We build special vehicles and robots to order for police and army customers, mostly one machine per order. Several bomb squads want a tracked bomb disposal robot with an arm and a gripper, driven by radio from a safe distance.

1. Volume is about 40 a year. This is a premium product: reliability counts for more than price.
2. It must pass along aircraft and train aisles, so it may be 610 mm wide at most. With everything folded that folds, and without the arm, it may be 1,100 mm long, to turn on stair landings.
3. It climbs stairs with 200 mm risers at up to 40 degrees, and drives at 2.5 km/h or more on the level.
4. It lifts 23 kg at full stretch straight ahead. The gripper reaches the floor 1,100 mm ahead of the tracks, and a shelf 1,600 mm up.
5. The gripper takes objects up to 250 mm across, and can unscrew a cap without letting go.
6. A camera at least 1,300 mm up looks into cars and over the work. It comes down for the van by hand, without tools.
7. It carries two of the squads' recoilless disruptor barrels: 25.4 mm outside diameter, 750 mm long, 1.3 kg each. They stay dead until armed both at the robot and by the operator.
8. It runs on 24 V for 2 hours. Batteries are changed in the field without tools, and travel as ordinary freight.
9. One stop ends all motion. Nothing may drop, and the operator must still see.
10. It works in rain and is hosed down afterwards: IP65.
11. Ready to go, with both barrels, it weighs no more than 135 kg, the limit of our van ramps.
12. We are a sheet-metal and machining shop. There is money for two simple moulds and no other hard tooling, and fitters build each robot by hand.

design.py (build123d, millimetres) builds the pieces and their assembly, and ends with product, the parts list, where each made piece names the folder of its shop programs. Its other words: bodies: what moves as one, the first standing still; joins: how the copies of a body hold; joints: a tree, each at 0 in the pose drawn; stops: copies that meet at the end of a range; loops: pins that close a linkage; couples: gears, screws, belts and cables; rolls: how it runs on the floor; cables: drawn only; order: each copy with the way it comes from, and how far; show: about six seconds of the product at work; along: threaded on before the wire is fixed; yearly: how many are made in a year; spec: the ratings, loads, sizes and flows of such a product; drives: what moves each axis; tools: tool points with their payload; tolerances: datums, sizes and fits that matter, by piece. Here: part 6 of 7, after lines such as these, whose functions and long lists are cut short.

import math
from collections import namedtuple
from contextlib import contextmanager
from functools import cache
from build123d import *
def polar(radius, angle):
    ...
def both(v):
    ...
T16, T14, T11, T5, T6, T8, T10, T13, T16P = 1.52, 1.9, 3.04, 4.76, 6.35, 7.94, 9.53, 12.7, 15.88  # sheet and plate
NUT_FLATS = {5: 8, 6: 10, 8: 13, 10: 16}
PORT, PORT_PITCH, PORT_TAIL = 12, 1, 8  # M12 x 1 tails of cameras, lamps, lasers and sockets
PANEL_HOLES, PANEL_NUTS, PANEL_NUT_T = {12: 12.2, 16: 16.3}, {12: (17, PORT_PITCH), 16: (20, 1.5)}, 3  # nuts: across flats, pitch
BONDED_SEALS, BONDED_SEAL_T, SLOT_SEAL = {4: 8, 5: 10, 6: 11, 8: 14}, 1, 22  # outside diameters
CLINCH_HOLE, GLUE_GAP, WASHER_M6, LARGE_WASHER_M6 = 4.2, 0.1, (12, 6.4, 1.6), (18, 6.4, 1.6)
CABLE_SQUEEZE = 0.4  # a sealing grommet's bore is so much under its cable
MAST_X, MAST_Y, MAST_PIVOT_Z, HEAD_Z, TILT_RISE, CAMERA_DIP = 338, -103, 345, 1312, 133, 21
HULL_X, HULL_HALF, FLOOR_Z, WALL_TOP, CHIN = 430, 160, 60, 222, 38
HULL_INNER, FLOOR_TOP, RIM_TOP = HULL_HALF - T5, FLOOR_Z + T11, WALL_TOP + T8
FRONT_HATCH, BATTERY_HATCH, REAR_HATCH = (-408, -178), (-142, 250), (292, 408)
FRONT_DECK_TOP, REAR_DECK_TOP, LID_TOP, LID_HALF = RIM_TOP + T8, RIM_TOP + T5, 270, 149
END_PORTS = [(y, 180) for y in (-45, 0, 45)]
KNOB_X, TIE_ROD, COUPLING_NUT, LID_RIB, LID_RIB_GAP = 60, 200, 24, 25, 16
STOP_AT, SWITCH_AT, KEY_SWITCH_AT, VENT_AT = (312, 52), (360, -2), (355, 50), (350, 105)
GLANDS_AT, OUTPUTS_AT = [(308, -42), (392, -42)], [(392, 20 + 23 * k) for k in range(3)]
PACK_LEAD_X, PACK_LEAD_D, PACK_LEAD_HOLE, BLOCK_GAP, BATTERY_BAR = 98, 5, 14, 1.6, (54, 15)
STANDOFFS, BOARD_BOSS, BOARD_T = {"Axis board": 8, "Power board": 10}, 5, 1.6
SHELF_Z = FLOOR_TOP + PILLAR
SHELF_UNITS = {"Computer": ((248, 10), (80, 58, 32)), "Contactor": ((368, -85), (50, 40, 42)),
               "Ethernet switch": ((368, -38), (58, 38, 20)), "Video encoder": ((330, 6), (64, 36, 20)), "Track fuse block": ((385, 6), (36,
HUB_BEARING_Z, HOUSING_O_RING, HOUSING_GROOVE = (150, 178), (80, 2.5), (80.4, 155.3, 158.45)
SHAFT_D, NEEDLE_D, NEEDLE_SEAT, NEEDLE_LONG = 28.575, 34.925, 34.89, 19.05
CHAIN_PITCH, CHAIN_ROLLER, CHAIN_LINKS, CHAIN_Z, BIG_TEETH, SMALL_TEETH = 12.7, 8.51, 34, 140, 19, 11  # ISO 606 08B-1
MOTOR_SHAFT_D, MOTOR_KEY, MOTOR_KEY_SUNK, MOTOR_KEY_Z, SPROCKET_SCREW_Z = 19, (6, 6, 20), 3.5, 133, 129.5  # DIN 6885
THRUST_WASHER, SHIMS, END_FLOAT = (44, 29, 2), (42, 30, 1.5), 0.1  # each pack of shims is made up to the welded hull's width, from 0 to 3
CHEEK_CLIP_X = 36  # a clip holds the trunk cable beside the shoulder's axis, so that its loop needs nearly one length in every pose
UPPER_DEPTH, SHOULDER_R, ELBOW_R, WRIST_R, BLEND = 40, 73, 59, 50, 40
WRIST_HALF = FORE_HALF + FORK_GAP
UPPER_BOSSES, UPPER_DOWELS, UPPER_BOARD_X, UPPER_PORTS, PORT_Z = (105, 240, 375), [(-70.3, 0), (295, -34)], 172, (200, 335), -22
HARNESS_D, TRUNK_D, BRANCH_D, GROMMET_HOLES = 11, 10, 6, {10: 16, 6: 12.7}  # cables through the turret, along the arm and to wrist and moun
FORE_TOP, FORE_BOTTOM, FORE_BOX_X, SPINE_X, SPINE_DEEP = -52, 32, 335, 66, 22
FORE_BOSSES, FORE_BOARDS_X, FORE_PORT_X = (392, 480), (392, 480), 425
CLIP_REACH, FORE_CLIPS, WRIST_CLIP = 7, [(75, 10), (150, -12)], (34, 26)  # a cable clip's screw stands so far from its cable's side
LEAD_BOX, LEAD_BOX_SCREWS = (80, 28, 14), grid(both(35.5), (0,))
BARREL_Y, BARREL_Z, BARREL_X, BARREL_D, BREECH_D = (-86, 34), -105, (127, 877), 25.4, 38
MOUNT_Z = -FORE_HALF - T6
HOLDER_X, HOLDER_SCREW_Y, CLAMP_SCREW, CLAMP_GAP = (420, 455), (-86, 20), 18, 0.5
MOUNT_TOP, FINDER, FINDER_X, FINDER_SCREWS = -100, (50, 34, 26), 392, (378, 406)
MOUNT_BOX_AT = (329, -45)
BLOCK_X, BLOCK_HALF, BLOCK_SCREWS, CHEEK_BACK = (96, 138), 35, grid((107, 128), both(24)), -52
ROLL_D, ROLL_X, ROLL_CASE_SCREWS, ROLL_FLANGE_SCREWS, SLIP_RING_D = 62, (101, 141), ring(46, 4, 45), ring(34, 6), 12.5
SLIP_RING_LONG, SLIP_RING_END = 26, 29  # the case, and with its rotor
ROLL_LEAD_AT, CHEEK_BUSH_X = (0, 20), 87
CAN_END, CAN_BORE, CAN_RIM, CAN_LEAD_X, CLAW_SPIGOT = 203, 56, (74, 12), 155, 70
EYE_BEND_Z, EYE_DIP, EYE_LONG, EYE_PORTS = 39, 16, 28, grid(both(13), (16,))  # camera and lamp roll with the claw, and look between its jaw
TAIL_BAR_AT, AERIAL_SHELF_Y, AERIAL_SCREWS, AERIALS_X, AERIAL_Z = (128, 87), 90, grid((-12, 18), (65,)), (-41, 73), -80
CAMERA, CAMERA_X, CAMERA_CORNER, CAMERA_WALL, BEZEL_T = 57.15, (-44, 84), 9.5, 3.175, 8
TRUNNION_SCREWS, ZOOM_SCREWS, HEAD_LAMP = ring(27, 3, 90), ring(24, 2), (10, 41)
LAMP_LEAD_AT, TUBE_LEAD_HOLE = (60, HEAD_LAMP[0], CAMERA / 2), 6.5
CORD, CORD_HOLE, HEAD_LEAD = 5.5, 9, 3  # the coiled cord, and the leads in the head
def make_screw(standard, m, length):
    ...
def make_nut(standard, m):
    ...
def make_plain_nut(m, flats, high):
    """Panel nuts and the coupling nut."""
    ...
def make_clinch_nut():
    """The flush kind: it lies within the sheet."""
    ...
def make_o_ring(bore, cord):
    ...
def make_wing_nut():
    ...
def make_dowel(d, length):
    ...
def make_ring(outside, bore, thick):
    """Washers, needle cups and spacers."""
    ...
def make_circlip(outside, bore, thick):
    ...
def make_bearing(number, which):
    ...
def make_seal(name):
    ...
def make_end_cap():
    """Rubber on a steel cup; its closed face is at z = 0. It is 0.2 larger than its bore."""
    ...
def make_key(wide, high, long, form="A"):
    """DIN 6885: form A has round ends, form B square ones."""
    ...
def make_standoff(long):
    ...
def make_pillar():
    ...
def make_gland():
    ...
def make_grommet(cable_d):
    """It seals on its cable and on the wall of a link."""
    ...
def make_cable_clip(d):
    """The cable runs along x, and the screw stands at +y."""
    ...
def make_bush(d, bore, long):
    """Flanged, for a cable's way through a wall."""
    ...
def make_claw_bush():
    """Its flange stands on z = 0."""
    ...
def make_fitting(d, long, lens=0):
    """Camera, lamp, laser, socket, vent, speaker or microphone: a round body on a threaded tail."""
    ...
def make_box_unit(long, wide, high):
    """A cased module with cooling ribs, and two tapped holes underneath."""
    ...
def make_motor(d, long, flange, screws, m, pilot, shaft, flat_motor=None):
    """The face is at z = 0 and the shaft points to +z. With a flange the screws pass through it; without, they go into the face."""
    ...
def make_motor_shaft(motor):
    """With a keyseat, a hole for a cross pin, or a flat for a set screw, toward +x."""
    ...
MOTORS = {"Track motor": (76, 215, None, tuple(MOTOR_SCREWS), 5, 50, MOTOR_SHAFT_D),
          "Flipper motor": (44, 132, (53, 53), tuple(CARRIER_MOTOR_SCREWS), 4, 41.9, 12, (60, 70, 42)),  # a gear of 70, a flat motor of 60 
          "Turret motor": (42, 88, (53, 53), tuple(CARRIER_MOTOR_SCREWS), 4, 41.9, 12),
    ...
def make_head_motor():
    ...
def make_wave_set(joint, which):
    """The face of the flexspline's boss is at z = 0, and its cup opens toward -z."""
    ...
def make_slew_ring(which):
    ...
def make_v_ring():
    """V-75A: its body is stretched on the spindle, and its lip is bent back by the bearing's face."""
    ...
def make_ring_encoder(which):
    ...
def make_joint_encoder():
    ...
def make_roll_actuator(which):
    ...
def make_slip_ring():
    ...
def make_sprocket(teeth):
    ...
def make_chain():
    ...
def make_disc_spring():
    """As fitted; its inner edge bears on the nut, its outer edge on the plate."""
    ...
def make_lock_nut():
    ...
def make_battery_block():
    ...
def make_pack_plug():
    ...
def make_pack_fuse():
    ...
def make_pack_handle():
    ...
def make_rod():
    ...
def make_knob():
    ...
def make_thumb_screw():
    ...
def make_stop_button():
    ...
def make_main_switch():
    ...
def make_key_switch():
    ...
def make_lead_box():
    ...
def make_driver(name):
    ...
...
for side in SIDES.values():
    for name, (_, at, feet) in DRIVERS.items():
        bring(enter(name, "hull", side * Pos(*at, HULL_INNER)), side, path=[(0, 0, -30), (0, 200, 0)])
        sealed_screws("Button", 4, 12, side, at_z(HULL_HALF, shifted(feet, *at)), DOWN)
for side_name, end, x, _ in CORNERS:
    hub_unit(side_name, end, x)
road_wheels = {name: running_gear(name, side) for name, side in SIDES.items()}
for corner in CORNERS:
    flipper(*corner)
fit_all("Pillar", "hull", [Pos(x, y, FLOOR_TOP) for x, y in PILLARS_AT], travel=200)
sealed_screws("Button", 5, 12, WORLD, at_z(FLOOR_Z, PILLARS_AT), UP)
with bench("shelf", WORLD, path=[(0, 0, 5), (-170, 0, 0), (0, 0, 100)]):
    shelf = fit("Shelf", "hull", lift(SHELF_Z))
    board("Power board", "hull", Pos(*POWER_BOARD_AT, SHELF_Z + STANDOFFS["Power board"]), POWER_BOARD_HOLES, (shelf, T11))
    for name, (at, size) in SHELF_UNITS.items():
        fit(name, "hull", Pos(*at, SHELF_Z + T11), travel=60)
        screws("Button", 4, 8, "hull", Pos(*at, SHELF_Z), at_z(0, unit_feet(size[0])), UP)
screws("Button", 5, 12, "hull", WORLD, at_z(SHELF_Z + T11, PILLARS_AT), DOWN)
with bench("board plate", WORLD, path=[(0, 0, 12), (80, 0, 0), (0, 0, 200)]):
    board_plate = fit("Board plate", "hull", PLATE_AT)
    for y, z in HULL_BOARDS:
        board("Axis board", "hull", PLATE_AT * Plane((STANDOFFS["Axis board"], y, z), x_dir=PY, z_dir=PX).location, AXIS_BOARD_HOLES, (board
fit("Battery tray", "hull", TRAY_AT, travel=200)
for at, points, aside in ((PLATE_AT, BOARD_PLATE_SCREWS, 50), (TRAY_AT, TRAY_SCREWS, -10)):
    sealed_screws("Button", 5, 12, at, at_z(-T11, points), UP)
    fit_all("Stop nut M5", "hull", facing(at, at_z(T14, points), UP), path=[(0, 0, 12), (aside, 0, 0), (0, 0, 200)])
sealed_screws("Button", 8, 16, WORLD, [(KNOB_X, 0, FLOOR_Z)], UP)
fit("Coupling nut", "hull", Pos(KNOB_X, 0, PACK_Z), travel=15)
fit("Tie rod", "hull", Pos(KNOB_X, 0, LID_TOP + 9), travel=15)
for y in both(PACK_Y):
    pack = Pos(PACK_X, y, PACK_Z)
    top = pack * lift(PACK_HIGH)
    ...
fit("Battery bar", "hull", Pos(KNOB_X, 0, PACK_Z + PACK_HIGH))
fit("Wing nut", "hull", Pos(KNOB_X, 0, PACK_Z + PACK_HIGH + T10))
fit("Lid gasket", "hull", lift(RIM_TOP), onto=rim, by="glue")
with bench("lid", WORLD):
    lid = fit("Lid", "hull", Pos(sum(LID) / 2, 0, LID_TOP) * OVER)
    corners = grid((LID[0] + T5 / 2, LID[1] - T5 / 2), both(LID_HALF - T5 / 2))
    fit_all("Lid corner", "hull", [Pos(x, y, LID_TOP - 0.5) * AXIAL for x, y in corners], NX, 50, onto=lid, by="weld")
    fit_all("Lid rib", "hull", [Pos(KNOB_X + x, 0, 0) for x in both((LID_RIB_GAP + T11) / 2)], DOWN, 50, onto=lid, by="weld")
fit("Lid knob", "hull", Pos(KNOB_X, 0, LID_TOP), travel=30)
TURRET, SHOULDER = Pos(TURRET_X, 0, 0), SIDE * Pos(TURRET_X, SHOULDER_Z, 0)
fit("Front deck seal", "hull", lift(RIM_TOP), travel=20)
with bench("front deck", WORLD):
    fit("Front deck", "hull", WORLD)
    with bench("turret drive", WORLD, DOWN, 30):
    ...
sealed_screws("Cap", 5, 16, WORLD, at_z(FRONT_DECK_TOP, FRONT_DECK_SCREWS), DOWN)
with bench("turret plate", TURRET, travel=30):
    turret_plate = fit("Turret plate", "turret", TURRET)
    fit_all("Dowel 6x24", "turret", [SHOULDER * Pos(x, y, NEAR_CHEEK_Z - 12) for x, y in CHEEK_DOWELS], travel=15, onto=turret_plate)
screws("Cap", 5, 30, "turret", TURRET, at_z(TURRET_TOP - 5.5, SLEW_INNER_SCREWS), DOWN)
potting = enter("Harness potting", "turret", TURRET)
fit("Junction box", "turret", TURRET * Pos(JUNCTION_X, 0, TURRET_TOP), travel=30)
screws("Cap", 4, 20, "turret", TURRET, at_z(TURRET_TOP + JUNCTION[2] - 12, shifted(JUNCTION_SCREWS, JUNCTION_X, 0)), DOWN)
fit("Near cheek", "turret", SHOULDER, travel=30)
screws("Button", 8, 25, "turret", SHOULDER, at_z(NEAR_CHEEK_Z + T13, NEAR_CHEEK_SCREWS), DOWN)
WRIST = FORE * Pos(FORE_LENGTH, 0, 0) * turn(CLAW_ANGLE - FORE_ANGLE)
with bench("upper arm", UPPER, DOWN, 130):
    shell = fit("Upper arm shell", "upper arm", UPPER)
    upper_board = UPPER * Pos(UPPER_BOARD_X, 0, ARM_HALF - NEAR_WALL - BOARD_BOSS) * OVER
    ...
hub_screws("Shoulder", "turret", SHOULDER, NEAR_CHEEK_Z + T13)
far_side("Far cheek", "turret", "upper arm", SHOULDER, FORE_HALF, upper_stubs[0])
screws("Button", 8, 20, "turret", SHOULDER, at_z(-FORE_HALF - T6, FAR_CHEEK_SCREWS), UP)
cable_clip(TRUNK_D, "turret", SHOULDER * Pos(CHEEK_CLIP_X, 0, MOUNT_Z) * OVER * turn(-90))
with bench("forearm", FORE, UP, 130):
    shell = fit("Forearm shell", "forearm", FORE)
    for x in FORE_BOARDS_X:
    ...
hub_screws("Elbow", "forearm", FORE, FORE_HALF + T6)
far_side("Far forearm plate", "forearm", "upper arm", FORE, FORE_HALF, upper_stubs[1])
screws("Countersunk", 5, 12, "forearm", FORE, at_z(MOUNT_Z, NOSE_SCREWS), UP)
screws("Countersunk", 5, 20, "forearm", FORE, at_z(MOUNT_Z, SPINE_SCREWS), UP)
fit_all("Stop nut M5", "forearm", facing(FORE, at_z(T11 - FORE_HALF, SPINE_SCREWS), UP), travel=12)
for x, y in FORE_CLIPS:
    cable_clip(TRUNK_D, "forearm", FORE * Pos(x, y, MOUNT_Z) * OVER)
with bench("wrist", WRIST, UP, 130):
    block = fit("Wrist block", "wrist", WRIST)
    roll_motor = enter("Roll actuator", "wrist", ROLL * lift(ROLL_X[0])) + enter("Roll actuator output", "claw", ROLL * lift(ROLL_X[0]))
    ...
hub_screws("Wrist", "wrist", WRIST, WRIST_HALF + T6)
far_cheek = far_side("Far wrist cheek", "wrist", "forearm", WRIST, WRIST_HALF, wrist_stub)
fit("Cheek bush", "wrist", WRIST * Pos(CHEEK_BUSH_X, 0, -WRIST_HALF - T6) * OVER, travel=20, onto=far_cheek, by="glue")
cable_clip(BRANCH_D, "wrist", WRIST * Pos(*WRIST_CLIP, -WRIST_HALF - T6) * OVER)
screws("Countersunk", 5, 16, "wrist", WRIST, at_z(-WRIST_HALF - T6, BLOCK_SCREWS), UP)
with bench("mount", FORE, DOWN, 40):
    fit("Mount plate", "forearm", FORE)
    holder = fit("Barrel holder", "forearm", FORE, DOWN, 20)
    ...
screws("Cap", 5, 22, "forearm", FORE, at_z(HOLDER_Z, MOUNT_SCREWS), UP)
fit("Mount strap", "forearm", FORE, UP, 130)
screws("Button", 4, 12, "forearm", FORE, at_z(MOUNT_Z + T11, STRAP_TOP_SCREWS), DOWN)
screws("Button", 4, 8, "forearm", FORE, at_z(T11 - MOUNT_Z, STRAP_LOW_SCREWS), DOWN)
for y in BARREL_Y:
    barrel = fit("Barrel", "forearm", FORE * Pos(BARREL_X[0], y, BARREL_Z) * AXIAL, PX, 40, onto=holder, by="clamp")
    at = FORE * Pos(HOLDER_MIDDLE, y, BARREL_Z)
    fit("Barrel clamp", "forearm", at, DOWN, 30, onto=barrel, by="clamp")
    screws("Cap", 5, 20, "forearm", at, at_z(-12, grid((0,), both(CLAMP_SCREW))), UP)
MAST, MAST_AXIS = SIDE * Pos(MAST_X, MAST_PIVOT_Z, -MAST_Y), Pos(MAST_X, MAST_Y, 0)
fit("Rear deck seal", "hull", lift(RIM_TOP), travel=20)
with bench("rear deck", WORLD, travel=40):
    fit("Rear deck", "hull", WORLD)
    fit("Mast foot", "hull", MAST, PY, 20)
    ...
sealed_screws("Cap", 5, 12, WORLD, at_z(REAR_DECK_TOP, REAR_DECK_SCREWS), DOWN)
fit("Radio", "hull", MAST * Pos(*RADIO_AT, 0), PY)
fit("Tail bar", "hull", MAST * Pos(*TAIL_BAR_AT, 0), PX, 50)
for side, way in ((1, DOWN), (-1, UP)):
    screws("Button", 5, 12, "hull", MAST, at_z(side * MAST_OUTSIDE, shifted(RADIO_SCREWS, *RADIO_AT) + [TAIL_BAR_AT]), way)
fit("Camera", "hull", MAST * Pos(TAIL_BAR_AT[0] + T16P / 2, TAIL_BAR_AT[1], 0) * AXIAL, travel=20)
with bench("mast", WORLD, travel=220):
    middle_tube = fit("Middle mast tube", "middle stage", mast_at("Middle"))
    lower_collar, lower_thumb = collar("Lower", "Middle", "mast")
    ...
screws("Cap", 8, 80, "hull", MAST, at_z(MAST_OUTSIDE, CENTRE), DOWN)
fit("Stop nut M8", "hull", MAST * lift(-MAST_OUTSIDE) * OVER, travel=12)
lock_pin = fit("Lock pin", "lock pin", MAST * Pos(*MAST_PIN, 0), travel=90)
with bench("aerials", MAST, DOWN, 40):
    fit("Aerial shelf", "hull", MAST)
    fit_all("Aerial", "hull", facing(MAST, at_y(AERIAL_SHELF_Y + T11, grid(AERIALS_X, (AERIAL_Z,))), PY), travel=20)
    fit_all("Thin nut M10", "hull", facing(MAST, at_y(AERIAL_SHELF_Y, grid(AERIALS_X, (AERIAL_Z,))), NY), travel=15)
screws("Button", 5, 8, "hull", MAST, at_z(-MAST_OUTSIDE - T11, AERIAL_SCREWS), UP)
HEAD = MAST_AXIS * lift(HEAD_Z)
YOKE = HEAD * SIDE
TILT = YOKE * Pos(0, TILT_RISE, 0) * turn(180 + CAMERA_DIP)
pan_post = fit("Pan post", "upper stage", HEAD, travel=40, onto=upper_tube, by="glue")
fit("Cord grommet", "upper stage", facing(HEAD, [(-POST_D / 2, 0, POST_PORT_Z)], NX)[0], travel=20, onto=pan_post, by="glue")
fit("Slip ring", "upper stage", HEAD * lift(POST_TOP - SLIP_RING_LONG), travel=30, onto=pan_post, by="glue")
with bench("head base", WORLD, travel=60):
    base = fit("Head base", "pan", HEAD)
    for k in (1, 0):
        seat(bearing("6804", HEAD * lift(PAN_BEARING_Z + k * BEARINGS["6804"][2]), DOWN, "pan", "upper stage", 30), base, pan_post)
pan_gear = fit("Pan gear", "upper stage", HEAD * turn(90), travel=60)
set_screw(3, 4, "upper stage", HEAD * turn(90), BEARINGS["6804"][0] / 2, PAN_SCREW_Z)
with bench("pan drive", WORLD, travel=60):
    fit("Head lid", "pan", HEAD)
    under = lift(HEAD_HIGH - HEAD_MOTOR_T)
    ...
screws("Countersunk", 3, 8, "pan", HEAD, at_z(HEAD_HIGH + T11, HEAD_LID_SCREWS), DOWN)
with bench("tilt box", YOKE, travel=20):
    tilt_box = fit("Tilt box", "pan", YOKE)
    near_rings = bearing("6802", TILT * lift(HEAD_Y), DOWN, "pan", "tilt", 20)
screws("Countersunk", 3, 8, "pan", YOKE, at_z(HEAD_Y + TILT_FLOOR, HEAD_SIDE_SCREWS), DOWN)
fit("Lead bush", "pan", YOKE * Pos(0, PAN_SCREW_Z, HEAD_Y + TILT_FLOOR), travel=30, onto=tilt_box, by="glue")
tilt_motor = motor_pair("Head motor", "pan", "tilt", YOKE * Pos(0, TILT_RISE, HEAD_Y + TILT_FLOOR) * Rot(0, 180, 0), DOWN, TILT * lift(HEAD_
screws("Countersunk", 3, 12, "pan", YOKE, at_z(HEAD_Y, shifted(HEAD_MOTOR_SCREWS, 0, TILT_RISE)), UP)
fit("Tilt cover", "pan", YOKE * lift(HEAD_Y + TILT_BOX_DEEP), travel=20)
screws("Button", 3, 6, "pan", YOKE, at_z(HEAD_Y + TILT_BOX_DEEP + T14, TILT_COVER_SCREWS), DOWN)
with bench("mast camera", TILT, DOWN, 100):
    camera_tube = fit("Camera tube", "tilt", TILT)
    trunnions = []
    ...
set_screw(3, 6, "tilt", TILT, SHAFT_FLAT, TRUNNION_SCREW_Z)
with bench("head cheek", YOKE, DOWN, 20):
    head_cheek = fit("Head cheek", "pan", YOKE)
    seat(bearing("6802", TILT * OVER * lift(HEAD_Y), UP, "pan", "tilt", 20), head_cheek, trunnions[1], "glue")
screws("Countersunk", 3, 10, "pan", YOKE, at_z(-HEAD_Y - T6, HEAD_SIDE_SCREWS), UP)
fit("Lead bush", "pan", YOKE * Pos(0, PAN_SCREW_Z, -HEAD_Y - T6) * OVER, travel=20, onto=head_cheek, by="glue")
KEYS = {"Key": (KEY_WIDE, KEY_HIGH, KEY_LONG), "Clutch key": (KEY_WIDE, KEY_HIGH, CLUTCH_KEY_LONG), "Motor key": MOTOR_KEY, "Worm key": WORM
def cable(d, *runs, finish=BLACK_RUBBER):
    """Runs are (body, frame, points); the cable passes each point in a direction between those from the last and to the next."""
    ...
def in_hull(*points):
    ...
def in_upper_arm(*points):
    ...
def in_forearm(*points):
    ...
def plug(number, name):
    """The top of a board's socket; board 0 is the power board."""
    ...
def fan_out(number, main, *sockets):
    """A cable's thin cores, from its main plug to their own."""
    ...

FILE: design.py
cable(3, plug(1, "CAN"), in_hull((-166, -68, 94), (-160, -30, 97), (-166, 12, 94)), plug(2, "CAN"))
cable(3, plug(2, "CAN"), in_hull((-166, 24, 94), (-158, 80, 104), (-150, 116, 122), (-134, 127, 126), (-124, 128, 126), (-118, 131, 126)))
cable(3, in_hull((-23, 146, 118), (6, 146, 116), (35, 146, 118)))
# Computer, switch, encoder, stop button, key switch, outputs, and the hull's cameras, lamps and audio
cable(4, plug(0, "computer"), in_hull((243, -31, 186), (243, -19, 189)))
cable(2.5, plug(0, "arm"), in_hull((241, -41, 192), (237, -29, 194), (236, -19, 190)))
cable(3, plug(0, "Ethernet switch"), in_hull((257, -37, 187), (316, -40, 190), (339, -38, 177)))
cable(3, plug(0, "video encoder"), in_hull((266, -31, 186), (290, -23, 185), (302, -12, 174)))
cable(4, in_hull((288, -10, 180), (294, -15, 183), (312, -22, 186), (339, -32, 174)))
cable(4, in_hull((352, -12, 172), (352, -15.5, 173), (352, -19, 172)))
cable(4, in_hull((*STOP_AT, 227), (310, 42, 210), (297, -8, 198), (289, -31, 187)), plug(0, "stop button"))
cable(4, in_hull((*KEY_SWITCH_AT, 227), (348, 38, 210), (318, -10, 196), (290, -66, 196), (279, -97, 190)), plug(0, "key switch"))
for x, y in OUTPUTS_AT:
    cable(2.5, in_hull((x, y, 227), (x - 6, y - 4, 215), (345, 0.4 * y + 6, 199), (312, -12, 194), (302, -31, 185)), plug(0, "outputs"))
ENCODER_INPUT = (312, 2, SHELF_Z + T11 + SHELF_UNITS["Video encoder"][1][2])
cable(3, plug(0, "cameras and lamps"), in_hull((283, -29, 186), (302, -10, 190), ENCODER_INPUT))
for y, z in END_PORTS:
    cable(2.5, in_hull((HULL_X - PORT_TAIL, y, z), (412, 0.9 * y, z + 6), (385, 0.3 * y + 4, z + 12), (330, 0.1 * y + 2, 192), ENCODER_INPUT))
    cable(2.5, in_hull((PORT_TAIL - HULL_X, y, z), (-408, 0.7 * y - 6, z + 10), (-384, 0.1 * y - 46, 210), (-330, 0.1 * y - 68, 214), (-180, 0.1 * y - 76, 215), (-150, 0.1 * y - 116, 215),
                       *((x, 0.1 * y - 126, 214) for x in (-120, -90, 140, 170)), (205, 0.1 * y - 108, 214), (262, 0.1 * y - 36, 206), (300, 0.05 * y - 4, 195), ENCODER_INPUT))
# The arm's harness: it splits at the power board, and runs up through the turret and round the far side of each joint
SPLIT = (208, -104, 200)
cable(5, plug(0, "branch 2"), in_hull((215, -80, 189), SPLIT))
cable(4, plug(0, "branch 3"), in_hull((215, -67, 191), (213, -88, 200), SPLIT))
cable(3, in_hull((222, -19, 184), (222, -46, 194), (216, -88, 202), SPLIT))
cable(3, plug(0, "barrels"), in_hull((304, -39, 190), (256, -64, 200), (220, -92, 202), SPLIT))
cable(3, in_hull(ENCODER_INPUT, (300, -14, 198), (250, -58, 204), (218, -92, 204), SPLIT))
cable(HARNESS_D, in_hull(SPLIT, (184, -124, 201), *((x, -128, 201) for x in (150, 120, -70, -100)), (-138, -124, 194), (-166, -98, 180), (-200, -70, 166), (-248, -64, 159), (-278, -64, 143),
                         (-290, -62, 116), (-300, -52, 92), (-312, -28, 85), (-315, -7, 98)),
      ("turret", TURRET, [(0, 0, 122), (0, 0, 140), (0, 0, 195), (0, 0, 214), *HARNESS_BEND, (30, 0, 272.3), (60, 0, 272.3), (95, 0, 272.3), (104, 0, 272.3), (110, 0, 277)]))
UPPER_SPLIT, FORE_SPLIT = (232, -5, PORT_Z), (352, -29, PORT_Z)
CLIPPED_Z = MOUNT_Z - TRUNK_D / 2 - 1
# From the cheek's clip to the upper arm the trunk cable has 345; with the arm level ahead and bends of R30 it needs 320.
cable(TRUNK_D, ("turret", SHOULDER, [(125, -63, -40), (120, -61, -62), (100, -56, -80), (68, -48, -80), (44, -31, -70), *((CHEEK_CLIP_X, y, CLIPPED_Z) for y in both(5))]),
      in_upper_arm((105, -50, -132), (160, -64, -144), (194, -72, -108), (200, -75, -52), (200, -66, -32), *((UPPER_PORTS[0], -UPPER_DEPTH + y, PORT_Z) for y in both(5)), (209, -14, PORT_Z), UPPER_SPLIT,
                   (303, -5, PORT_Z), (326, -14, PORT_Z), *((UPPER_PORTS[1], -UPPER_DEPTH - y, PORT_Z) for y in both(5)), (343, -65, -24), (370, -74, -42), (430, -50, -88)),
      in_forearm((5, 8, -90), (45, 10, -68), *((x + dx, y, CLIPPED_Z) for x, y in FORE_CLIPS for dx in both(5)), (192, -4, -63), (232, 2, -54), (268, -6, -36), (300, -23, -25),
                 (FORE_BOX_X - 6, -29, PORT_Z), FORE_SPLIT))
cable(5, in_upper_arm(UPPER_SPLIT, (212, -8, -8), (184, -16, 6), (173, -19, 18)), plug(3, "supply"))
cable(5, in_forearm(FORE_SPLIT, (372, -29, -14), (388, -29, 8)), plug(4, "supply"))
cable(5, plug(4, "onward"), in_forearm((438, -16, 19), (456, -22, 13), (474, -28, 19)), plug(5, "supply"))
for number in (3, 4, 5):
    fan_out(number, "supply", "CAN")
# To the wrist's box, from which roll actuator and encoder are served, and through the slip ring the jaws' actuator, camera and lamp
cable(BRANCH_D, plug(5, "motor A"), in_forearm((452, -25, 17), (432, -22, 6), (412, -12, -8), (413, 6, -19), *((FORE_PORT_X, FORE_BOTTOM + y, PORT_Z) for y in both(5)), (434, 72, -28), (478, 102, -56), (542, 80, -72)),
      ("wrist", WRIST, [(-2, 34, -70), *((WRIST_CLIP[0] + dx, WRIST_CLIP[1], -WRIST_HALF - T6 - BRANCH_D / 2 - 1) for dx in both(5)), (55, 21, -70), (70, 12, -78), (83, 4, -72),
                        (CHEEK_BUSH_X, 1.5, -57), (CHEEK_BUSH_X, 1.5, -LEAD_BOX[0] / 2)]))
fan_out(5, "motor A", "encoders B", "onward", "CAN", "camera")
cable(2.5, in_forearm((412, -12, -8), (385, -22, -18), FORE_SPLIT))
cable(3, ("wrist", WRIST, [(BLOCK_X[0], 0, 0), (ROLL_X[0], 0, 0)]))
cable(5, ("wrist", WRIST, [(BLOCK_X[0], *ROLL_LEAD_AT), (ROLL_X[0], *ROLL_LEAD_AT)]))
cable(3, ("claw", WRIST, [(ROLL_X[0] + SLIP_RING_END, 0, 0), (135, 0, 0), (CAN_END - MOTORS["Jaw motor"][1], 0, 0)]))
cable(2.5, ("wrist", WRIST, [(21, -6, -64), (56, -6, -66), (80, -4, -68), (CHEEK_BUSH_X, -3.5, -57), (CHEEK_BUSH_X, -3.5, -LEAD_BOX[0] / 2)]))
EYE_SPLIT = (178, 0, 47)
cable(HEAD_LEAD, ("claw", WRIST, [(ROLL_X[0] + SLIP_RING_END, 0, 0), (140, 0, 1), (146.5, 0, 6), (147.5, 0, 14), (147.5, 0, 23), (152, 0, 25.5), (CAN_LEAD_X, 0, 28), (CAN_LEAD_X, 0, 34), (163, 0, 44), EYE_SPLIT]))

for port in EYE_PORTS:
    cable(2.5, ("claw", WRIST, [EYE_SPLIT]), ("claw", WRIST * EYE_FACE, [(*port, -PORT_TAIL - 10), (*port, -PORT_TAIL)]))
# The arm's motors and encoders
cable(4, plug(3, "motor A"), in_upper_arm((154, -14, 18), (180, -8, 6), (194, -16, -12), (187, -21, -24), (178, -19, -24.5)))
cable(4, plug(3, "motor B"), in_upper_arm((202, -12, 16), (240, 20, 4), (284, 22, -20), (307, 18, -25.5)))
cable(4, plug(4, "motor A"), in_forearm((374, -24, 16), (402, -4, 0), (418, -1, -11), (430.6, -2.6, -13)))
cable(2.5, ("turret", SHOULDER, [(4, -21, -62), (16, -44, -61), (56, -64, -62), (90, -66, -56), (100, -63, -40)]))
# To the mount's box, from which the elbow's encoder, lasers, camera, lamp, rangefinder and both barrels are served
(BOX_X, BOX_Y), BOX_Z, BOX_END = MOUNT_BOX_AT, HOLDER_Z - LEAD_BOX[2] / 2, LEAD_BOX[0] / 2
cable(BRANCH_D, plug(4, "camera"), in_forearm((356, -4, 18), (366, -3, -2), (356, -6, -19), *((FORE_BOX_X - x, -6, PORT_Z) for x in both(5)), (302, 2, -28), (276, 9, -48), (264, -4, -69), (270, -30, BOX_Z),
                                            (BOX_X - BOX_END, BOX_Y + 4, BOX_Z)))
fan_out(4, "camera", "encoders B")
cable(2.5, in_forearm((356, -6, -19), (364, -16, -20), FORE_SPLIT))
cable(2.5, in_forearm((19, -11, -62), (70, -30, -61), (200, -44, -62), (262, -47, -70), (BOX_X - BOX_END, BOX_Y - 3, BOX_Z)))
for k, (y, z) in enumerate(SIGHTS):
    cable(2.5, in_forearm((HOLDER_X[1] - PORT_TAIL, y, z), (HOLDER_X[0] - 4, y, z), (394, (y + BOX_Y) / 2, -82), (BOX_X + BOX_END, BOX_Y + 5 * k - 9, BOX_Z - 2)))
cable(2.5, in_forearm((FINDER_X - 25, -115, -56), (350, -110, -66), (340, -84, BOX_Z), (340, BOX_Y - LEAD_BOX[1] / 2, BOX_Z)))
for y, side in zip(BARREL_Y, both(1)):
    cable(3, in_forearm((BOX_X - BOX_END, BOX_Y + 10 * side, BOX_Z - 3), (250, (BOX_Y + y) / 2, -80), (190, y, -79), (125, y, -80), (108, y, -90), (113, y, -103), (BARREL_X[0], y, BARREL_Z)))
# The radio's harness, which also serves the tail camera, and the coiled cord to the head
GLAND_TOP, COIL_X, COIL_Y, COIL_R, COIL_Z, COIL_TURNS = REAR_DECK_TOP + 25, MAST_X - 42, MAST_Y + 8, 5, (480, 1230), 44
cable(3, plug(0, "radio"), in_hull((275, -38, 190), (350, -46, 194), (385, -40, 181)))
cable(2.5, in_hull(ENCODER_INPUT, (330, -8, 190), (372, -34, 194), (391, -42, 205)))
cable(6, in_hull((385, -40, 181), (391, -42, 205), (*GLANDS_AT[1], RIM_TOP), (*GLANDS_AT[1], GLAND_TOP), (405, -46, 285), (436, -70, 305), (428, -98, 335), (418, MAST_Y, 363)))
cable(2.5, ("hull", MAST, [(*TAIL_BAR_AT, 0), (117, 86, 0), (111, 73, 0), (111, 31, 0), (106, 13, 0), (90, 11, 0), (80, 18, 0)]))
for x in AERIALS_X:
    cable(4, ("hull", MAST, [(x, AERIAL_SHELF_Y - 8, AERIAL_Z), (x + 8, 53, AERIAL_Z + 8), (100, 8, -62), (124, 22, -44), (122, 36, -18), (104, 42, -10)]))
coil = [(COIL_X + dx, COIL_Y + dy, COIL_Z[0] + (COIL_Z[1] - COIL_Z[0]) * k / (4 * COIL_TURNS)) for k in range(4 * COIL_TURNS + 1) for dx, dy in [polar(COIL_R, 90 * k)]]
third = len(coil) // 3
cable(CORD, plug(2, "motor A"),
      in_hull((-162, 26, 130), (-150, 56, 152), (-150, 100, 178), (-132, 124, 194), (-90, 127, 200), (0, 127, 200), (60, 126, 200), (104, 126, 166), (136, 127, 136), (164, 127, 134), (182, 121, 136), (194, 92, 142), (196, 56, 172), (208, 30, 203), (276, -24, 202), (304, -40, 211), (*GLANDS_AT[0], RIM_TOP), (*GLANDS_AT[0], GLAND_TOP), (296, -46, 300), (272, -62, 380), (288, -90, 455)),
      ("mast", WORLD, coil[:third]), ("middle stage", WORLD, coil[third:2 * third]), ("upper stage", WORLD, coil[2 * third:]),
      ("upper stage", HEAD, [(-50, 2, -58), (-46, 0, POST_PORT_Z - 4), (-35, 0, POST_PORT_Z), (-30, 0, POST_PORT_Z), (-18, 0, POST_PORT_Z), (-12, 0, POST_PORT_Z), (-1, 0, -26), (0, 0, POST_TOP - SLIP_RING_LONG)]))
fan_out(2, "motor A", "motor B", "encoders A", "encoders B", "camera")
cable(2.5, in_hull((276, -24, 202), (298, -12, 196), ENCODER_INPUT))
cable(2.5, ("pan", HEAD, [(0, 0, POST_TOP + 3), (8, -4, 18.5), (20, -2, 19), (19, 6, 28), (15, 8, 31)]))
cable(HEAD_LEAD, ("pan", YOKE, [(0, POST_TOP + 3, 0), (0, 18, 18), *((0, PAN_SCREW_Z, z) for z in (34, 38, 46, 49)), (0, 24, 57), (0, TILT_RISE - 57, 57.5)]))
cable(HEAD_LEAD, ("pan", YOKE, [(0, POST_TOP + 3, 0), (-16, 18, -14), (-10, PAN_SCREW_Z, -29), *((0, PAN_SCREW_Z, z) for z in (-37, -40, -47, -50)), (0, 22, -57), (0, 40, -57), (0, TILT_RISE - 22, -58), (0, TILT_RISE - 4, -57)]),
      ("tilt", TILT, [(0, 0, -50), (0, 0, -46), (0, 0, -21)]))
cable(HEAD_LEAD, ("tilt", TILT, [(CAMERA_X[1], *HEAD_LAMP), (72, *HEAD_LAMP), (62, HEAD_LAMP[0], 37), (*LAMP_LEAD_AT[:2], 30), (*LAMP_LEAD_AT[:2], 25), (58, 12, 20), (52, 20, 12), (48, 21, -10), (45, 13, -21.5), (38, 9, -23.2), (20, 4, -23.2), (6, 1, -23), (0, 0, -21)]))

if __name__ == "__main__":
    assembly = Compound(children=[
        *[at * make_belly() for at in places["Belly"]],  # Belly
        *[at * make_bulkhead() for at in places["Bulkhead"]],  # Bulkhead
        *[at * make_hull_side() for at in places["Hull side"]],  # Hull side
        *[at * make_rim() for at in places["Rim"]],  # Rim
        *[at * make_worm_carrier() for at in places["Worm carrier"]],  # Worm carrier
        *[at * make_drive_worm() for at in places["Drive worm"]],  # Drive worm
        *[at * make_clutch_hub() for at in places["Clutch hub"]],  # Clutch hub
        *[at * make_drive_wheel() for at in places["Drive wheel"]],  # Drive wheel
        *[at * make_pressure_plate() for at in places["Pressure plate"]],  # Pressure plate
        *[at * make_carrier_lid() for at in places["Carrier lid"]],  # Carrier lid
        *[at * make_cross_shaft() for at in places["Cross shaft"]],  # Cross shaft
        *[at * make_motor_mount() for at in places["Motor mount"]],  # Motor mount
        *[at * make_bearing_housing() for at in places["Bearing housing"]],  # Bearing housing
        *[at * make_wheel_sleeve() for at in places["Wheel sleeve"]],  # Wheel sleeve
        *[at * make_sleeve_collar() for at in places["Sleeve collar"]],  # Sleeve collar
        *[at * make_slide_rail() for at in places["Slide rail"]],  # Slide rail
        *[at * make_jack_block() for at in places["Jack block"]],  # Jack block
        *[at * make_tension_shoe() for at in places["Tension shoe"]],  # Tension shoe
        *[at * make_panel_spacer() for at in places["Panel spacer"]],  # Panel spacer
        *[at * make_side_panel() for at in places["Side panel"]],  # Side panel
        *[at * make_panel_strap() for at in places["Panel strap"]],  # Panel strap
        *[at * make_main_wheel() for at in places["Main wheel"]],  # Main wheel
        *[at * make_flipper_wheel() for at in places["Flipper wheel"]],  # Flipper wheel
        *[at * make_clamp_ring() for at in places["Clamp ring"]],  # Clamp ring
        *[at * make_main_track() for at in places["Main track"]],  # Main track
        *[at * make_flipper_hub() for at in places["Flipper hub"]],  # Flipper hub
        *[at * make_tip_wheel() for at in places["Tip wheel"]],  # Tip wheel
        *[at * make_tip_axle() for at in places["Tip axle"]],  # Tip axle
        *[at * make_tip_jack() for at in places["Tip jack"]],  # Tip jack
        *[at * make_flipper_arm() for at in places["Flipper arm"]],  # Flipper arm
        *[at * make_flipper_skid() for at in places["Flipper skid"]],  # Flipper skid
        *[at * make_hub_cap() for at in places["Hub cap"]],  # Hub cap
        *[at * make_flipper_belt() for at in places["Flipper belt"]],  # Flipper belt
        *[at * make_shelf() for at in places["Shelf"]],  # Shelf
        *[at * make_power_board() for at in places["Power board"]],  # Power board
        *[at * make_battery_tray() for at in places["Battery tray"]],  # Battery tray
        *[at * make_board_plate() for at in places["Board plate"]],  # Board plate
        *[at * make_axis_board() for at in places["Axis board"]],  # Axis board
        *[at * make_pack_case() for at in places["Pack case"]],  # Pack case
        *[at * make_pack_cover() for at in places["Pack cover"]],  # Pack cover
        *[at * make_battery_bar() for at in places["Battery bar"]],  # Battery bar
        *[at * make_lid_gasket() for at in places["Lid gasket"]],  # Lid gasket
        *[at * make_lid() for at in places["Lid"]],  # Lid
        *[at * make_lid_corner() for at in places["Lid corner"]],  # Lid corner
        *[at * make_lid_rib() for at in places["Lid rib"]],  # Lid rib
        *[at * make_front_deck() for at in places["Front deck"]],  # Front deck
        *[at * make_turret_stop() for at in places["Turret stop"]],  # Turret stop
        *[at * make_turret_spindle() for at in places["Turret spindle"]],  # Turret spindle
        *[at * make_turret_plate() for at in places["Turret plate"]],  # Turret plate
        *[at * make_near_cheek() for at in places["Near cheek"]],  # Near cheek
        *[at * make_upper_arm_shell() for at in places["Upper arm shell"]],  # Upper arm shell
        *[at * make_arm_wheel() for at in places["Arm wheel"]],  # Arm wheel
        *[at * make_worm_case() for at in places["Worm case"]],  # Worm case
        *[at * make_arm_worm() for at in places["Arm worm"]],  # Arm worm
        *[at * make_wave_shaft() for at in places["Wave shaft"]],  # Wave shaft
        *[at * make_shoulder_lid() for at in places["Shoulder lid"]],  # Shoulder lid
        *[at * make_elbow_lid() for at in places["Elbow lid"]],  # Elbow lid
        *[at * make_wrist_lid() for at in places["Wrist lid"]],  # Wrist lid
        *[at * make_shoulder_hub() for at in places["Shoulder hub"]],  # Shoulder hub
        *[at * make_arm_hub() for at in places["Arm hub"]],  # Arm hub
        *[at * make_shoulder_boss_ring() for at in places["Shoulder boss ring"]],  # Shoulder boss ring
        *[at * make_elbow_boss_ring() for at in places["Elbow boss ring"]],  # Elbow boss ring
        *[at * make_wrist_boss_ring() for at in places["Wrist boss ring"]],  # Wrist boss ring
        *[at * make_upper_arm_cover() for at in places["Upper arm cover"]],  # Upper arm cover
        *[at * make_pivot_stub() for at in places["Pivot stub"]],  # Pivot stub
        *[at * make_far_cheek() for at in places["Far cheek"]],  # Far cheek
        *[at * make_forearm_shell() for at in places["Forearm shell"]],  # Forearm shell
        *[at * make_wrist_hub() for at in places["Wrist hub"]],  # Wrist hub
        *[at * make_forearm_cover() for at in places["Forearm cover"]],  # Forearm cover
        *[at * make_near_forearm_plate() for at in places["Near forearm plate"]],  # Near forearm plate
        *[at * make_forearm_spine() for at in places["Forearm spine"]],  # Forearm spine
        *[at * make_far_forearm_plate() for at in places["Far forearm plate"]],  # Far forearm plate
        *[at * make_wrist_block() for at in places["Wrist block"]],  # Wrist block
        *[at * make_claw_can() for at in places["Claw can"]],  # Claw can
        *[at * make_claw_body() for at in places["Claw body"]],  # Claw body
        *[at * make_claw_lid() for at in places["Claw lid"]],  # Claw lid
        *[at * make_claw_shaft() for at in places["Claw shaft"]],  # Claw shaft
        *[at * make_nose_cap() for at in places["Nose cap"]],  # Nose cap
        *[at * make_claw_worm() for at in places["Claw worm"]],  # Claw worm
        *[at * make_claw_wheel() for at in places["Claw wheel"]],  # Claw wheel
        *[at * make_drive_link() for at in places["Drive link"]],  # Drive link
        *[at * make_finger() for at in places["Finger"]],  # Finger
        *[at * make_finger_pad() for at in places["Finger pad"]],  # Finger pad
        *[at * make_follower_link() for at in places["Follower link"]],  # Follower link
        *[at * make_eye_bracket() for at in places["Eye bracket"]],  # Eye bracket
        *[at * make_near_wrist_cheek() for at in places["Near wrist cheek"]],  # Near wrist cheek
        *[at * make_far_wrist_cheek() for at in places["Far wrist cheek"]],  # Far wrist cheek
        *[at * make_mount_plate() for at in places["Mount plate"]],  # Mount plate
        *[at * make_barrel_holder() for at in places["Barrel holder"]],  # Barrel holder
        *[at * make_mount_strap() for at in places["Mount strap"]],  # Mount strap
        *[at * make_barrel_clamp() for at in places["Barrel clamp"]],  # Barrel clamp
        *[at * make_rear_deck() for at in places["Rear deck"]],  # Rear deck
        *[at * make_mast_foot() for at in places["Mast foot"]],  # Mast foot
        *[at * make_mast_cheek() for at in places["Mast cheek"]],  # Mast cheek
        *[at * make_mast_stop() for at in places["Mast stop"]],  # Mast stop
        *[at * make_tail_bar() for at in places["Tail bar"]],  # Tail bar
        *[at * make_middle_mast_tube() for at in places["Middle mast tube"]],  # Middle mast tube
        *[at * make_lower_collar() for at in places["Lower collar"]],  # Lower collar
        *[at * make_middle_guide() for at in places["Middle guide"]],  # Middle guide
        *[at * make_upper_mast_tube() for at in places["Upper mast tube"]],  # Upper mast tube
        *[at * make_middle_collar() for at in places["Middle collar"]],  # Middle collar
        *[at * make_upper_guide() for at in places["Upper guide"]],  # Upper guide
        *[at * make_lower_mast_tube() for at in places["Lower mast tube"]],  # Lower mast tube
        *[at * make_aerial_shelf() for at in places["Aerial shelf"]],  # Aerial shelf
        *[at * make_pan_post() for at in places["Pan post"]],  # Pan post
        *[at * make_head_base() for at in places["Head base"]],  # Head base
        *[at * make_pan_gear() for at in places["Pan gear"]],  # Pan gear
        *[at * make_head_lid() for at in places["Head lid"]],  # Head lid
        *[at * make_pan_pinion() for at in places["Pan pinion"]],  # Pan pinion
        *[at * make_tilt_box() for at in places["Tilt box"]],  # Tilt box
        *[at * make_tilt_cover() for at in places["Tilt cover"]],  # Tilt cover
        *[at * make_camera_tube() for at in places["Camera tube"]],  # Camera tube
        *[at * make_trunnion() for at in places["Trunnion"]],  # Trunnion
        *[at * make_camera_back() for at in places["Camera back"]],  # Camera back
        *[at * make_camera_bezel() for at in places["Camera bezel"]],  # Camera bezel
        *[at * make_head_cheek() for at in places["Head cheek"]],  # Head cheek
        *[at * make_fitting(22, 14, 17) for at in places["Lamp"]],  # Lamp
        *[at * make_fitting(22, 20, 14) for at in places["Camera"]],  # Camera
        *[at * make_plain_nut(12, PANEL_NUTS[12][0], PANEL_NUT_T) for at in places["Panel nut M12"]],  # Panel nut M12
        *[at * make_fitting(40, 14, 32) for at in places["Speaker"]],  # Speaker
        *[at * make_fitting(18, 9, 8) for at in places["Microphone"]],  # Microphone
        *[at * make_bearing("7004", "outer") for at in places["Bearing 7004 outer"]],  # Bearing 7004 outer
        *[at * make_bearing("7004", "inner") for at in places["Bearing 7004 inner"]],  # Bearing 7004 inner
        *[at * make_motor(*MOTORS["Flipper motor"]) for at in places["Flipper motor"]],  # Flipper motor
        *[at * make_motor_shaft("Flipper motor") for at in places["Flipper motor shaft"]],  # Flipper motor shaft
        *[at * make_key(*KEYS["Worm key"]) for at in places["Worm key"]],  # Worm key
        *[at * make_end_cap() for at in places["End cap"]],  # End cap
        *[at * make_bearing("6814", "outer") for at in places["Bearing 6814 outer"]],  # Bearing 6814 outer
        *[at * make_bearing("6814", "inner") for at in places["Bearing 6814 inner"]],  # Bearing 6814 inner
        *[at * make_disc_spring() for at in places["Disc spring"]],  # Disc spring
        *[at * make_lock_nut() for at in places["Lock nut"]],  # Lock nut
        *[at * make_ring_encoder("case") for at in places["Ring encoder"]],  # Ring encoder
        *[at * make_ring_encoder("rotor") for at in places["Ring encoder rotor"]],  # Ring encoder rotor
        *[at * make_ring(BONDED_SEALS[6], 6, BONDED_SEAL_T) for at in places["Bonded seal M6"]],  # Bonded seal M6
        *[at * make_key(*KEYS["Key"]) for at in places["Key"]],  # Key
        *[at * make_key(*KEYS["Clutch key"]) for at in places["Clutch key"]],  # Clutch key
        *[at * make_key(*KEYS["Wheel key"]) for at in places["Wheel key"]],  # Wheel key
        *[at * make_key(*KEYS["Wave key"]) for at in places["Wave key"]],  # Wave key
        *[at * make_motor(*MOTORS["Track motor"]) for at in places["Track motor"]],  # Track motor
        *[at * make_motor_shaft("Track motor") for at in places["Track motor shaft"]],  # Track motor shaft
        *[at * make_key(*MOTOR_KEY) for at in places["Motor key"]],  # Motor key
        *[at * make_sprocket(SMALL_TEETH) for at in places["Small sprocket"]],  # Small sprocket

        *[at * make_ring(SLOT_SEAL, 6, BONDED_SEAL_T) for at in places["Slot seal"]],  # Slot seal
        *[at * make_driver("Track driver") for at in places["Track driver"]],  # Track driver
        *[at * make_driver("Flipper driver") for at in places["Flipper driver"]],  # Flipper driver
        *[at * make_ring(BONDED_SEALS[4], 4, BONDED_SEAL_T) for at in places["Bonded seal M4"]],  # Bonded seal M4
        *[at * make_o_ring(*HOUSING_O_RING) for at in places["Housing O-ring"]],  # Housing O-ring
        *[at * make_bearing("6009", "outer") for at in places["Bearing 6009 outer"]],  # Bearing 6009 outer
        *[at * make_bearing("6009", "inner") for at in places["Bearing 6009 inner"]],  # Bearing 6009 inner
        *[at * make_seal("Sleeve seal") for at in places["Sleeve seal"]],  # Sleeve seal
        *[at * make_ring(NEEDLE_D, SHAFT_D + 0.04, NEEDLE_LONG) for at in places["Needle bearing"]],  # Needle bearing
        *[at * make_seal("Shaft seal") for at in places["Shaft seal"]],  # Shaft seal
        *[at * make_circlip(52, 42.5, 1.75) for at in places["Circlip 45"]],  # Circlip 45
        *[at * make_key(*SLEEVE_KEY, "B") for at in places["Sleeve key"]],  # Sleeve key
        *[at * make_sprocket(BIG_TEETH) for at in places["Big sprocket"]],  # Big sprocket
        *[at * make_chain() for at in places["Chain"]],  # Chain
        *[at * make_nut("ISO4032", 8) for at in places["Nut M8"]],  # Nut M8
        *[at * make_nut("ISO7040", 5) for at in places["Stop nut M5"]],  # Stop nut M5
        *[at * make_track_cord() for at in places["Track cord"]],  # Track cord
        *[at * make_belt_cord() for at in places["Belt cord"]],  # Belt cord
        *[at * make_stud() for at in places["Track stud"]],  # Track stud
        *[at * make_ring(*THRUST_WASHER) for at in places["Thrust washer"]],  # Thrust washer
        *[at * make_ring(*SHIMS) for at in places["Shim pack"]],  # Shim pack
        *[at * make_bearing("3202", "outer") for at in places["Bearing 3202 outer"]],  # Bearing 3202 outer
        *[at * make_bearing("3202", "inner") for at in places["Bearing 3202 inner"]],  # Bearing 3202 inner
        *[at * make_circlip(37, 30.5, 1.5) for at in places["Circlip 35"]],  # Circlip 35
        *[at * make_circlip(19, 14.3, 1) for at in places["Circlip 15"]],  # Circlip 15
        *[at * make_circlip(18, 13.4, 1) for at in places["Circlip 14"]],  # Circlip 14
        *[at * make_pillar() for at in places["Pillar"]],  # Pillar
        *[at * make_ring(BONDED_SEALS[5], 5, BONDED_SEAL_T) for at in places["Bonded seal M5"]],  # Bonded seal M5
        *[at * make_standoff(STANDOFFS["Axis board"]) for at in places["Standoff M3x8"]],  # Standoff M3x8
        *[at * make_standoff(STANDOFFS["Power board"]) for at in places["Standoff M3x10"]],  # Standoff M3x10
        *[at * make_box_unit(*SHELF_UNITS["Computer"][1]) for at in places["Computer"]],  # Computer
        *[at * make_box_unit(*SHELF_UNITS["Contactor"][1]) for at in places["Contactor"]],  # Contactor
        *[at * make_box_unit(*SHELF_UNITS["Ethernet switch"][1]) for at in places["Ethernet switch"]],  # Ethernet switch
        *[at * make_box_unit(*SHELF_UNITS["Video encoder"][1]) for at in places["Video encoder"]],  # Video encoder
        *[at * make_box_unit(*SHELF_UNITS["Track fuse block"][1]) for at in places["Track fuse block"]],  # Track fuse block
        *[at * make_ring(BONDED_SEALS[8], 8, BONDED_SEAL_T) for at in places["Bonded seal M8"]],  # Bonded seal M8
        *[at * make_plain_nut(8, NUT_FLATS[8], COUPLING_NUT) for at in places["Coupling nut"]],  # Coupling nut
        *[at * make_rod() for at in places["Tie rod"]],  # Tie rod
        *[at * make_clinch_nut() for at in places["Clinch nut"]],  # Clinch nut
        *[at * make_battery_block() for at in places["Battery block"]],  # Battery block
        *[at * make_bush(PACK_LEAD_HOLE - GLUE_GAP, 11, T16) for at in places["Pack bush"]],  # Pack bush
        *[at * make_bush(PACK_LEAD_HOLE - GLUE_GAP, 11, T6) for at in places["Cheek bush"]],  # Cheek bush
        *[at * make_pack_plug() for at in places["Pack plug"]],  # Pack plug
        *[at * make_pack_fuse() for at in places["Pack fuse"]],  # Pack fuse
        *[at * make_pack_handle() for at in places["Pack handle"]],  # Pack handle
        *[at * make_wing_nut() for at in places["Wing nut"]],  # Wing nut
        *[at * make_knob() for at in places["Lid knob"]],  # Lid knob
        *[at * make_deck_seal(FRONT_HATCH) for at in places["Front deck seal"]],  # Front deck seal
        *[at * make_motor(*MOTORS["Turret motor"]) for at in places["Turret motor"]],  # Turret motor
        *[at * make_motor_shaft("Turret motor") for at in places["Turret motor shaft"]],  # Turret motor shaft
        *[at * make_slew_ring("outer") for at in places["Slew ring"]],  # Slew ring
        *[at * make_slew_ring("inner") for at in places["Slew ring inner"]],  # Slew ring inner
        *[at * make_bush(SPINDLE_BORE + 0.8, HARNESS_D - CABLE_SQUEEZE, 14) for at in places["Harness seal"]],  # Harness seal
        *[at * make_harness_potting() for at in places["Harness potting"]],  # Harness potting
        *[at * make_gap_filler() for at in places["Gap filler"]],  # Gap filler
        *[at * make_v_ring() for at in places["V-ring"]],  # V-ring
        *[at * make_junction_box() for at in places["Junction box"]],  # Junction box
        *[at * make_lead_box() for at in places["Lead box"]],  # Lead box
        *[at * make_dowel(6, 16) for at in places["Dowel 6x16"]],  # Dowel 6x16
        *[at * make_dowel(6, 24) for at in places["Dowel 6x24"]],  # Dowel 6x24
        *[at * make_wave_set("Shoulder", "spline") for at in places["Shoulder circular spline"]],  # Shoulder circular spline
        *[at * make_wave_set("Shoulder", "cup") for at in places["Shoulder flexspline"]],  # Shoulder flexspline
        *[at * make_wave_set("Shoulder", "generator") for at in places["Shoulder wave generator"]],  # Shoulder wave generator
        *[at * make_bearing("6900", "outer") for at in places["Bearing 6900 outer"]],  # Bearing 6900 outer
        *[at * make_bearing("6900", "inner") for at in places["Bearing 6900 inner"]],  # Bearing 6900 inner
        *[at * make_bearing("6902", "outer") for at in places["Bearing 6902 outer"]],  # Bearing 6902 outer
        *[at * make_bearing("6902", "inner") for at in places["Bearing 6902 inner"]],  # Bearing 6902 inner
        *[at * make_bearing("6815", "outer") for at in places["Bearing 6815 outer"]],  # Bearing 6815 outer
        *[at * make_bearing("6815", "inner") for at in places["Bearing 6815 inner"]],  # Bearing 6815 inner
        *[at * make_bearing("6810", "outer") for at in places["Bearing 6810 outer"]],  # Bearing 6810 outer
        *[at * make_bearing("6810", "inner") for at in places["Bearing 6810 inner"]],  # Bearing 6810 inner
        *[at * make_motor(*MOTORS["Shoulder motor"]) for at in places["Shoulder motor"]],  # Shoulder motor
        *[at * make_motor_shaft("Shoulder motor") for at in places["Shoulder motor shaft"]],  # Shoulder motor shaft
        *[at * make_seal("Arm seal") for at in places["Arm seal"]],  # Arm seal
        *[at * make_wave_set("Elbow", "spline") for at in places["Elbow circular spline"]],  # Elbow circular spline
        *[at * make_wave_set("Elbow", "cup") for at in places["Elbow flexspline"]],  # Elbow flexspline
        *[at * make_wave_set("Elbow", "generator") for at in places["Elbow wave generator"]],  # Elbow wave generator
        *[at * make_motor(*MOTORS["Elbow motor"]) for at in places["Elbow motor"]],  # Elbow motor
        *[at * make_motor_shaft("Elbow motor") for at in places["Elbow motor shaft"]],  # Elbow motor shaft
        *[at * make_dowel(2, 12) for at in places["Dowel 2x12"]],  # Dowel 2x12
        *[at * make_dowel(6, 3) for at in places["Magnet"]],  # Magnet
        *[at * make_grommet(TRUNK_D) for at in places["Grommet 10"]],  # Grommet 10
        *[at * make_grommet(BRANCH_D) for at in places["Grommet 6"]],  # Grommet 6
        *[at * make_cable_clip(TRUNK_D) for at in places["Cable clip 10"]],  # Cable clip 10
        *[at * make_cable_clip(BRANCH_D) for at in places["Cable clip 6"]],  # Cable clip 6
        *[at * make_bearing("6802", "outer") for at in places["Bearing 6802 outer"]],  # Bearing 6802 outer
        *[at * make_bearing("6802", "inner") for at in places["Bearing 6802 inner"]],  # Bearing 6802 inner
        *[at * make_joint_encoder() for at in places["Joint encoder"]],  # Joint encoder
        *[at * make_wave_set("Wrist", "spline") for at in places["Wrist circular spline"]],  # Wrist circular spline
        *[at * make_wave_set("Wrist", "cup") for at in places["Wrist flexspline"]],  # Wrist flexspline
        *[at * make_wave_set("Wrist", "generator") for at in places["Wrist wave generator"]],  # Wrist wave generator
        *[at * make_motor(*MOTORS["Wrist motor"]) for at in places["Wrist motor"]],  # Wrist motor
        *[at * make_motor_shaft("Wrist motor") for at in places["Wrist motor shaft"]],  # Wrist motor shaft
        *[at * make_seal("Wrist seal") for at in places["Wrist seal"]],  # Wrist seal
        *[at * make_seal("Claw seal") for at in places["Claw seal"]],  # Claw seal
        *[at * make_claw_bush() for at in places["Claw bush"]],  # Claw bush
        *[at * make_roll_actuator("case") for at in places["Roll actuator"]],  # Roll actuator
        *[at * make_roll_actuator("output") for at in places["Roll actuator output"]],  # Roll actuator output
        *[at * make_slip_ring() for at in places["Slip ring"]],  # Slip ring
        *[at * make_bearing("3000", "outer") for at in places["Bearing 3000 outer"]],  # Bearing 3000 outer
        *[at * make_bearing("3000", "inner") for at in places["Bearing 3000 inner"]],  # Bearing 3000 inner
        *[at * make_ring(*WASHER_M6) for at in places["Washer M6"]],  # Washer M6
        *[at * make_ring(*LARGE_WASHER_M6) for at in places["Large washer M6"]],  # Large washer M6
        *[at * make_motor(*MOTORS["Jaw motor"]) for at in places["Jaw motor"]],  # Jaw motor
        *[at * make_motor_shaft("Jaw motor") for at in places["Jaw motor shaft"]],  # Jaw motor shaft
        *[at * make_dowel(3, 14) for at in places["Dowel 3x14"]],  # Dowel 3x14
        *[at * make_dowel(6, 32) for at in places["Dowel 6x32"]],  # Dowel 6x32
        *[at * make_shoulder_screw() for at in places["Shoulder screw"]],  # Shoulder screw
        *[at * make_fitting(16, 45, 6) for at in places["Laser"]],  # Laser
        *[at * make_rangefinder() for at in places["Rangefinder"]],  # Rangefinder
        *[at * make_barrel() for at in places["Barrel"]],  # Barrel
        *[at * make_tow_eye() for at in places["Tow eye"]],  # Tow eye
        *[at * make_deck_seal(REAR_HATCH) for at in places["Rear deck seal"]],  # Rear deck seal
        *[at * make_nut("ISO7040", 6) for at in places["Stop nut M6"]],  # Stop nut M6
        *[at * make_stop_button() for at in places["Stop button"]],  # Stop button
        *[at * make_main_switch() for at in places["Main switch"]],  # Main switch
        *[at * make_key_switch() for at in places["Key switch"]],  # Key switch
        *[at * make_plain_nut(16, PANEL_NUTS[16][0], PANEL_NUT_T) for at in places["Panel nut M16"]],  # Panel nut M16
        *[at * make_fitting(18, 8) for at in places["Vent"]],  # Vent
        *[at * make_gland() for at in places["Gland"]],  # Gland
        *[at * make_fitting(18, 16) for at in places["Output socket"]],  # Output socket
        *[at * make_radio() for at in places["Radio"]],  # Radio
        *[at * make_thumb_screw() for at in places["Thumb screw"]],  # Thumb screw
        *[at * make_nut("ISO7040", 8) for at in places["Stop nut M8"]],  # Stop nut M8
        *[at * make_lock_pin() for at in places["Lock pin"]],  # Lock pin
        *[at * make_aerial() for at in places["Aerial"]],  # Aerial
        *[at * make_nut("ISO4035", 10) for at in places["Thin nut M10"]],  # Thin nut M10
        *[at * make_bearing("6804", "outer") for at in places["Bearing 6804 outer"]],  # Bearing 6804 outer
        *[at * make_bearing("6804", "inner") for at in places["Bearing 6804 inner"]],  # Bearing 6804 inner
        *[at * make_head_motor() for at in places["Head motor"]],  # Head motor
        *[at * make_motor_shaft("Head motor") for at in places["Head motor shaft"]],  # Head motor shaft
        *[at * make_bush(CORD_HOLE - GLUE_GAP, CORD - CABLE_SQUEEZE, 12) for at in places["Cord grommet"]],  # Cord grommet
        *[at * make_bush(8 - GLUE_GAP, HEAD_LEAD - CABLE_SQUEEZE, 9.5) for at in places["Lead bush"]],  # Lead bush
        *[at * make_bush(6 - GLUE_GAP, HEAD_LEAD - CABLE_SQUEEZE, 21.4) for at in places["Trunnion liner"]],  # Trunnion liner
        *[at * make_bush(TUBE_LEAD_HOLE - GLUE_GAP, HEAD_LEAD - CABLE_SQUEEZE, CAMERA_WALL) for at in places["Tube bush"]],  # Tube bush
        *[at * make_zoom_block() for at in places["Zoom block"]],  # Zoom block
        *[at * make_window() for at in places["Window"]],  # Window
        *[at * make_screw("ISO7380", 3, 4) for at in places["Button screw M3x4"]],  # Button screw M3x4
        *[at * make_screw("ISO7380", 3, 6) for at in places["Button screw M3x6"]],  # Button screw M3x6
        *[at * make_screw("ISO7380", 3, 8) for at in places["Button screw M3x8"]],  # Button screw M3x8
        *[at * make_screw("ISO7380", 4, 8) for at in places["Button screw M4x8"]],  # Button screw M4x8
        *[at * make_screw("ISO7380", 4, 12) for at in places["Button screw M4x12"]],  # Button screw M4x12
        *[at * make_screw("ISO7380", 5, 8) for at in places["Button screw M5x8"]],  # Button screw M5x8
        *[at * make_screw("ISO7380", 5, 12) for at in places["Button screw M5x12"]],  # Button screw M5x12
        *[at * make_screw("ISO7380", 5, 25) for at in places["Button screw M5x25"]],  # Button screw M5x25
        *[at * make_screw("ISO7380", 6, 10) for at in places["Button screw M6x10"]],  # Button screw M6x10
        *[at * make_screw("ISO7380", 6, 12) for at in places["Button screw M6x12"]],  # Button screw M6x12
        *[at * make_screw("ISO7380", 6, 16) for at in places["Button screw M6x16"]],  # Button screw M6x16
        *[at * make_screw("ISO7380", 6, 20) for at in places["Button screw M6x20"]],  # Button screw M6x20
        *[at * make_screw("ISO7380", 8, 16) for at in places["Button screw M8x16"]],  # Button screw M8x16
        *[at * make_screw("ISO7380", 8, 20) for at in places["Button screw M8x20"]],  # Button screw M8x20
        *[at * make_screw("ISO7380", 8, 25) for at in places["Button screw M8x25"]],  # Button screw M8x25
        *[at * make_screw("ISO4762", 3, 6) for at in places["Cap screw M3x6"]],  # Cap screw M3x6
        *[at * make_screw("ISO4762", 3, 10) for at in places["Cap screw M3x10"]],  # Cap screw M3x10
        *[at * make_screw("ISO4762", 3, 16) for at in places["Cap screw M3x16"]],  # Cap screw M3x16
        *[at * make_screw("ISO4762", 3, 20) for at in places["Cap screw M3x20"]],  # Cap screw M3x20
        *[at * make_screw("ISO4762", 4, 12) for at in places["Cap screw M4x12"]],  # Cap screw M4x12
        *[at * make_screw("ISO4762", 4, 16) for at in places["Cap screw M4x16"]],  # Cap screw M4x16
        *[at * make_screw("ISO4762", 4, 20) for at in places["Cap screw M4x20"]],  # Cap screw M4x20
        *[at * make_screw("ISO4762", 4, 30) for at in places["Cap screw M4x30"]],  # Cap screw M4x30
        *[at * make_screw("ISO4762", 4, 40) for at in places["Cap screw M4x40"]],  # Cap screw M4x40
        *[at * make_screw("ISO4762", 4, 50) for at in places["Cap screw M4x50"]],  # Cap screw M4x50
        *[at * make_screw("ISO4762", 5, 12) for at in places["Cap screw M5x12"]],  # Cap screw M5x12
        *[at * make_screw("ISO4762", 5, 16) for at in places["Cap screw M5x16"]],  # Cap screw M5x16
        *[at * make_screw("ISO4762", 5, 20) for at in places["Cap screw M5x20"]],  # Cap screw M5x20
        *[at * make_screw("ISO4762", 5, 22) for at in places["Cap screw M5x22"]],  # Cap screw M5x22
        *[at * make_screw("ISO4762", 5, 30) for at in places["Cap screw M5x30"]],  # Cap screw M5x30
        *[at * make_screw("ISO4762", 6, 16) for at in places["Cap screw M6x16"]],  # Cap screw M6x16
        *[at * make_screw("ISO4762", 6, 35) for at in places["Cap screw M6x35"]],  # Cap screw M6x35
        *[at * make_screw("ISO4762", 6, 40) for at in places["Cap screw M6x40"]],  # Cap screw M6x40
        *[at * make_screw("ISO4762", 6, 80) for at in places["Cap screw M6x80"]],  # Cap screw M6x80
        *[at * make_screw("ISO4762", 8, 20) for at in places["Cap screw M8x20"]],  # Cap screw M8x20
        *[at * make_screw("ISO4762", 8, 80) for at in places["Cap screw M8x80"]],  # Cap screw M8x80
        *[at * make_screw("ISO4762", 10, 20) for at in places["Cap screw M10x20"]],  # Cap screw M10x20
        *[at * make_screw("ISO10642", 3, 8) for at in places["Countersunk screw M3x8"]],  # Countersunk screw M3x8
        *[at * make_screw("ISO10642", 3, 10) for at in places["Countersunk screw M3x10"]],  # Countersunk screw M3x10
        *[at * make_screw("ISO10642", 3, 12) for at in places["Countersunk screw M3x12"]],  # Countersunk screw M3x12
        *[at * make_screw("ISO10642", 3, 20) for at in places["Countersunk screw M3x20"]],  # Countersunk screw M3x20
        *[at * make_screw("ISO10642", 4, 12) for at in places["Countersunk screw M4x12"]],  # Countersunk screw M4x12
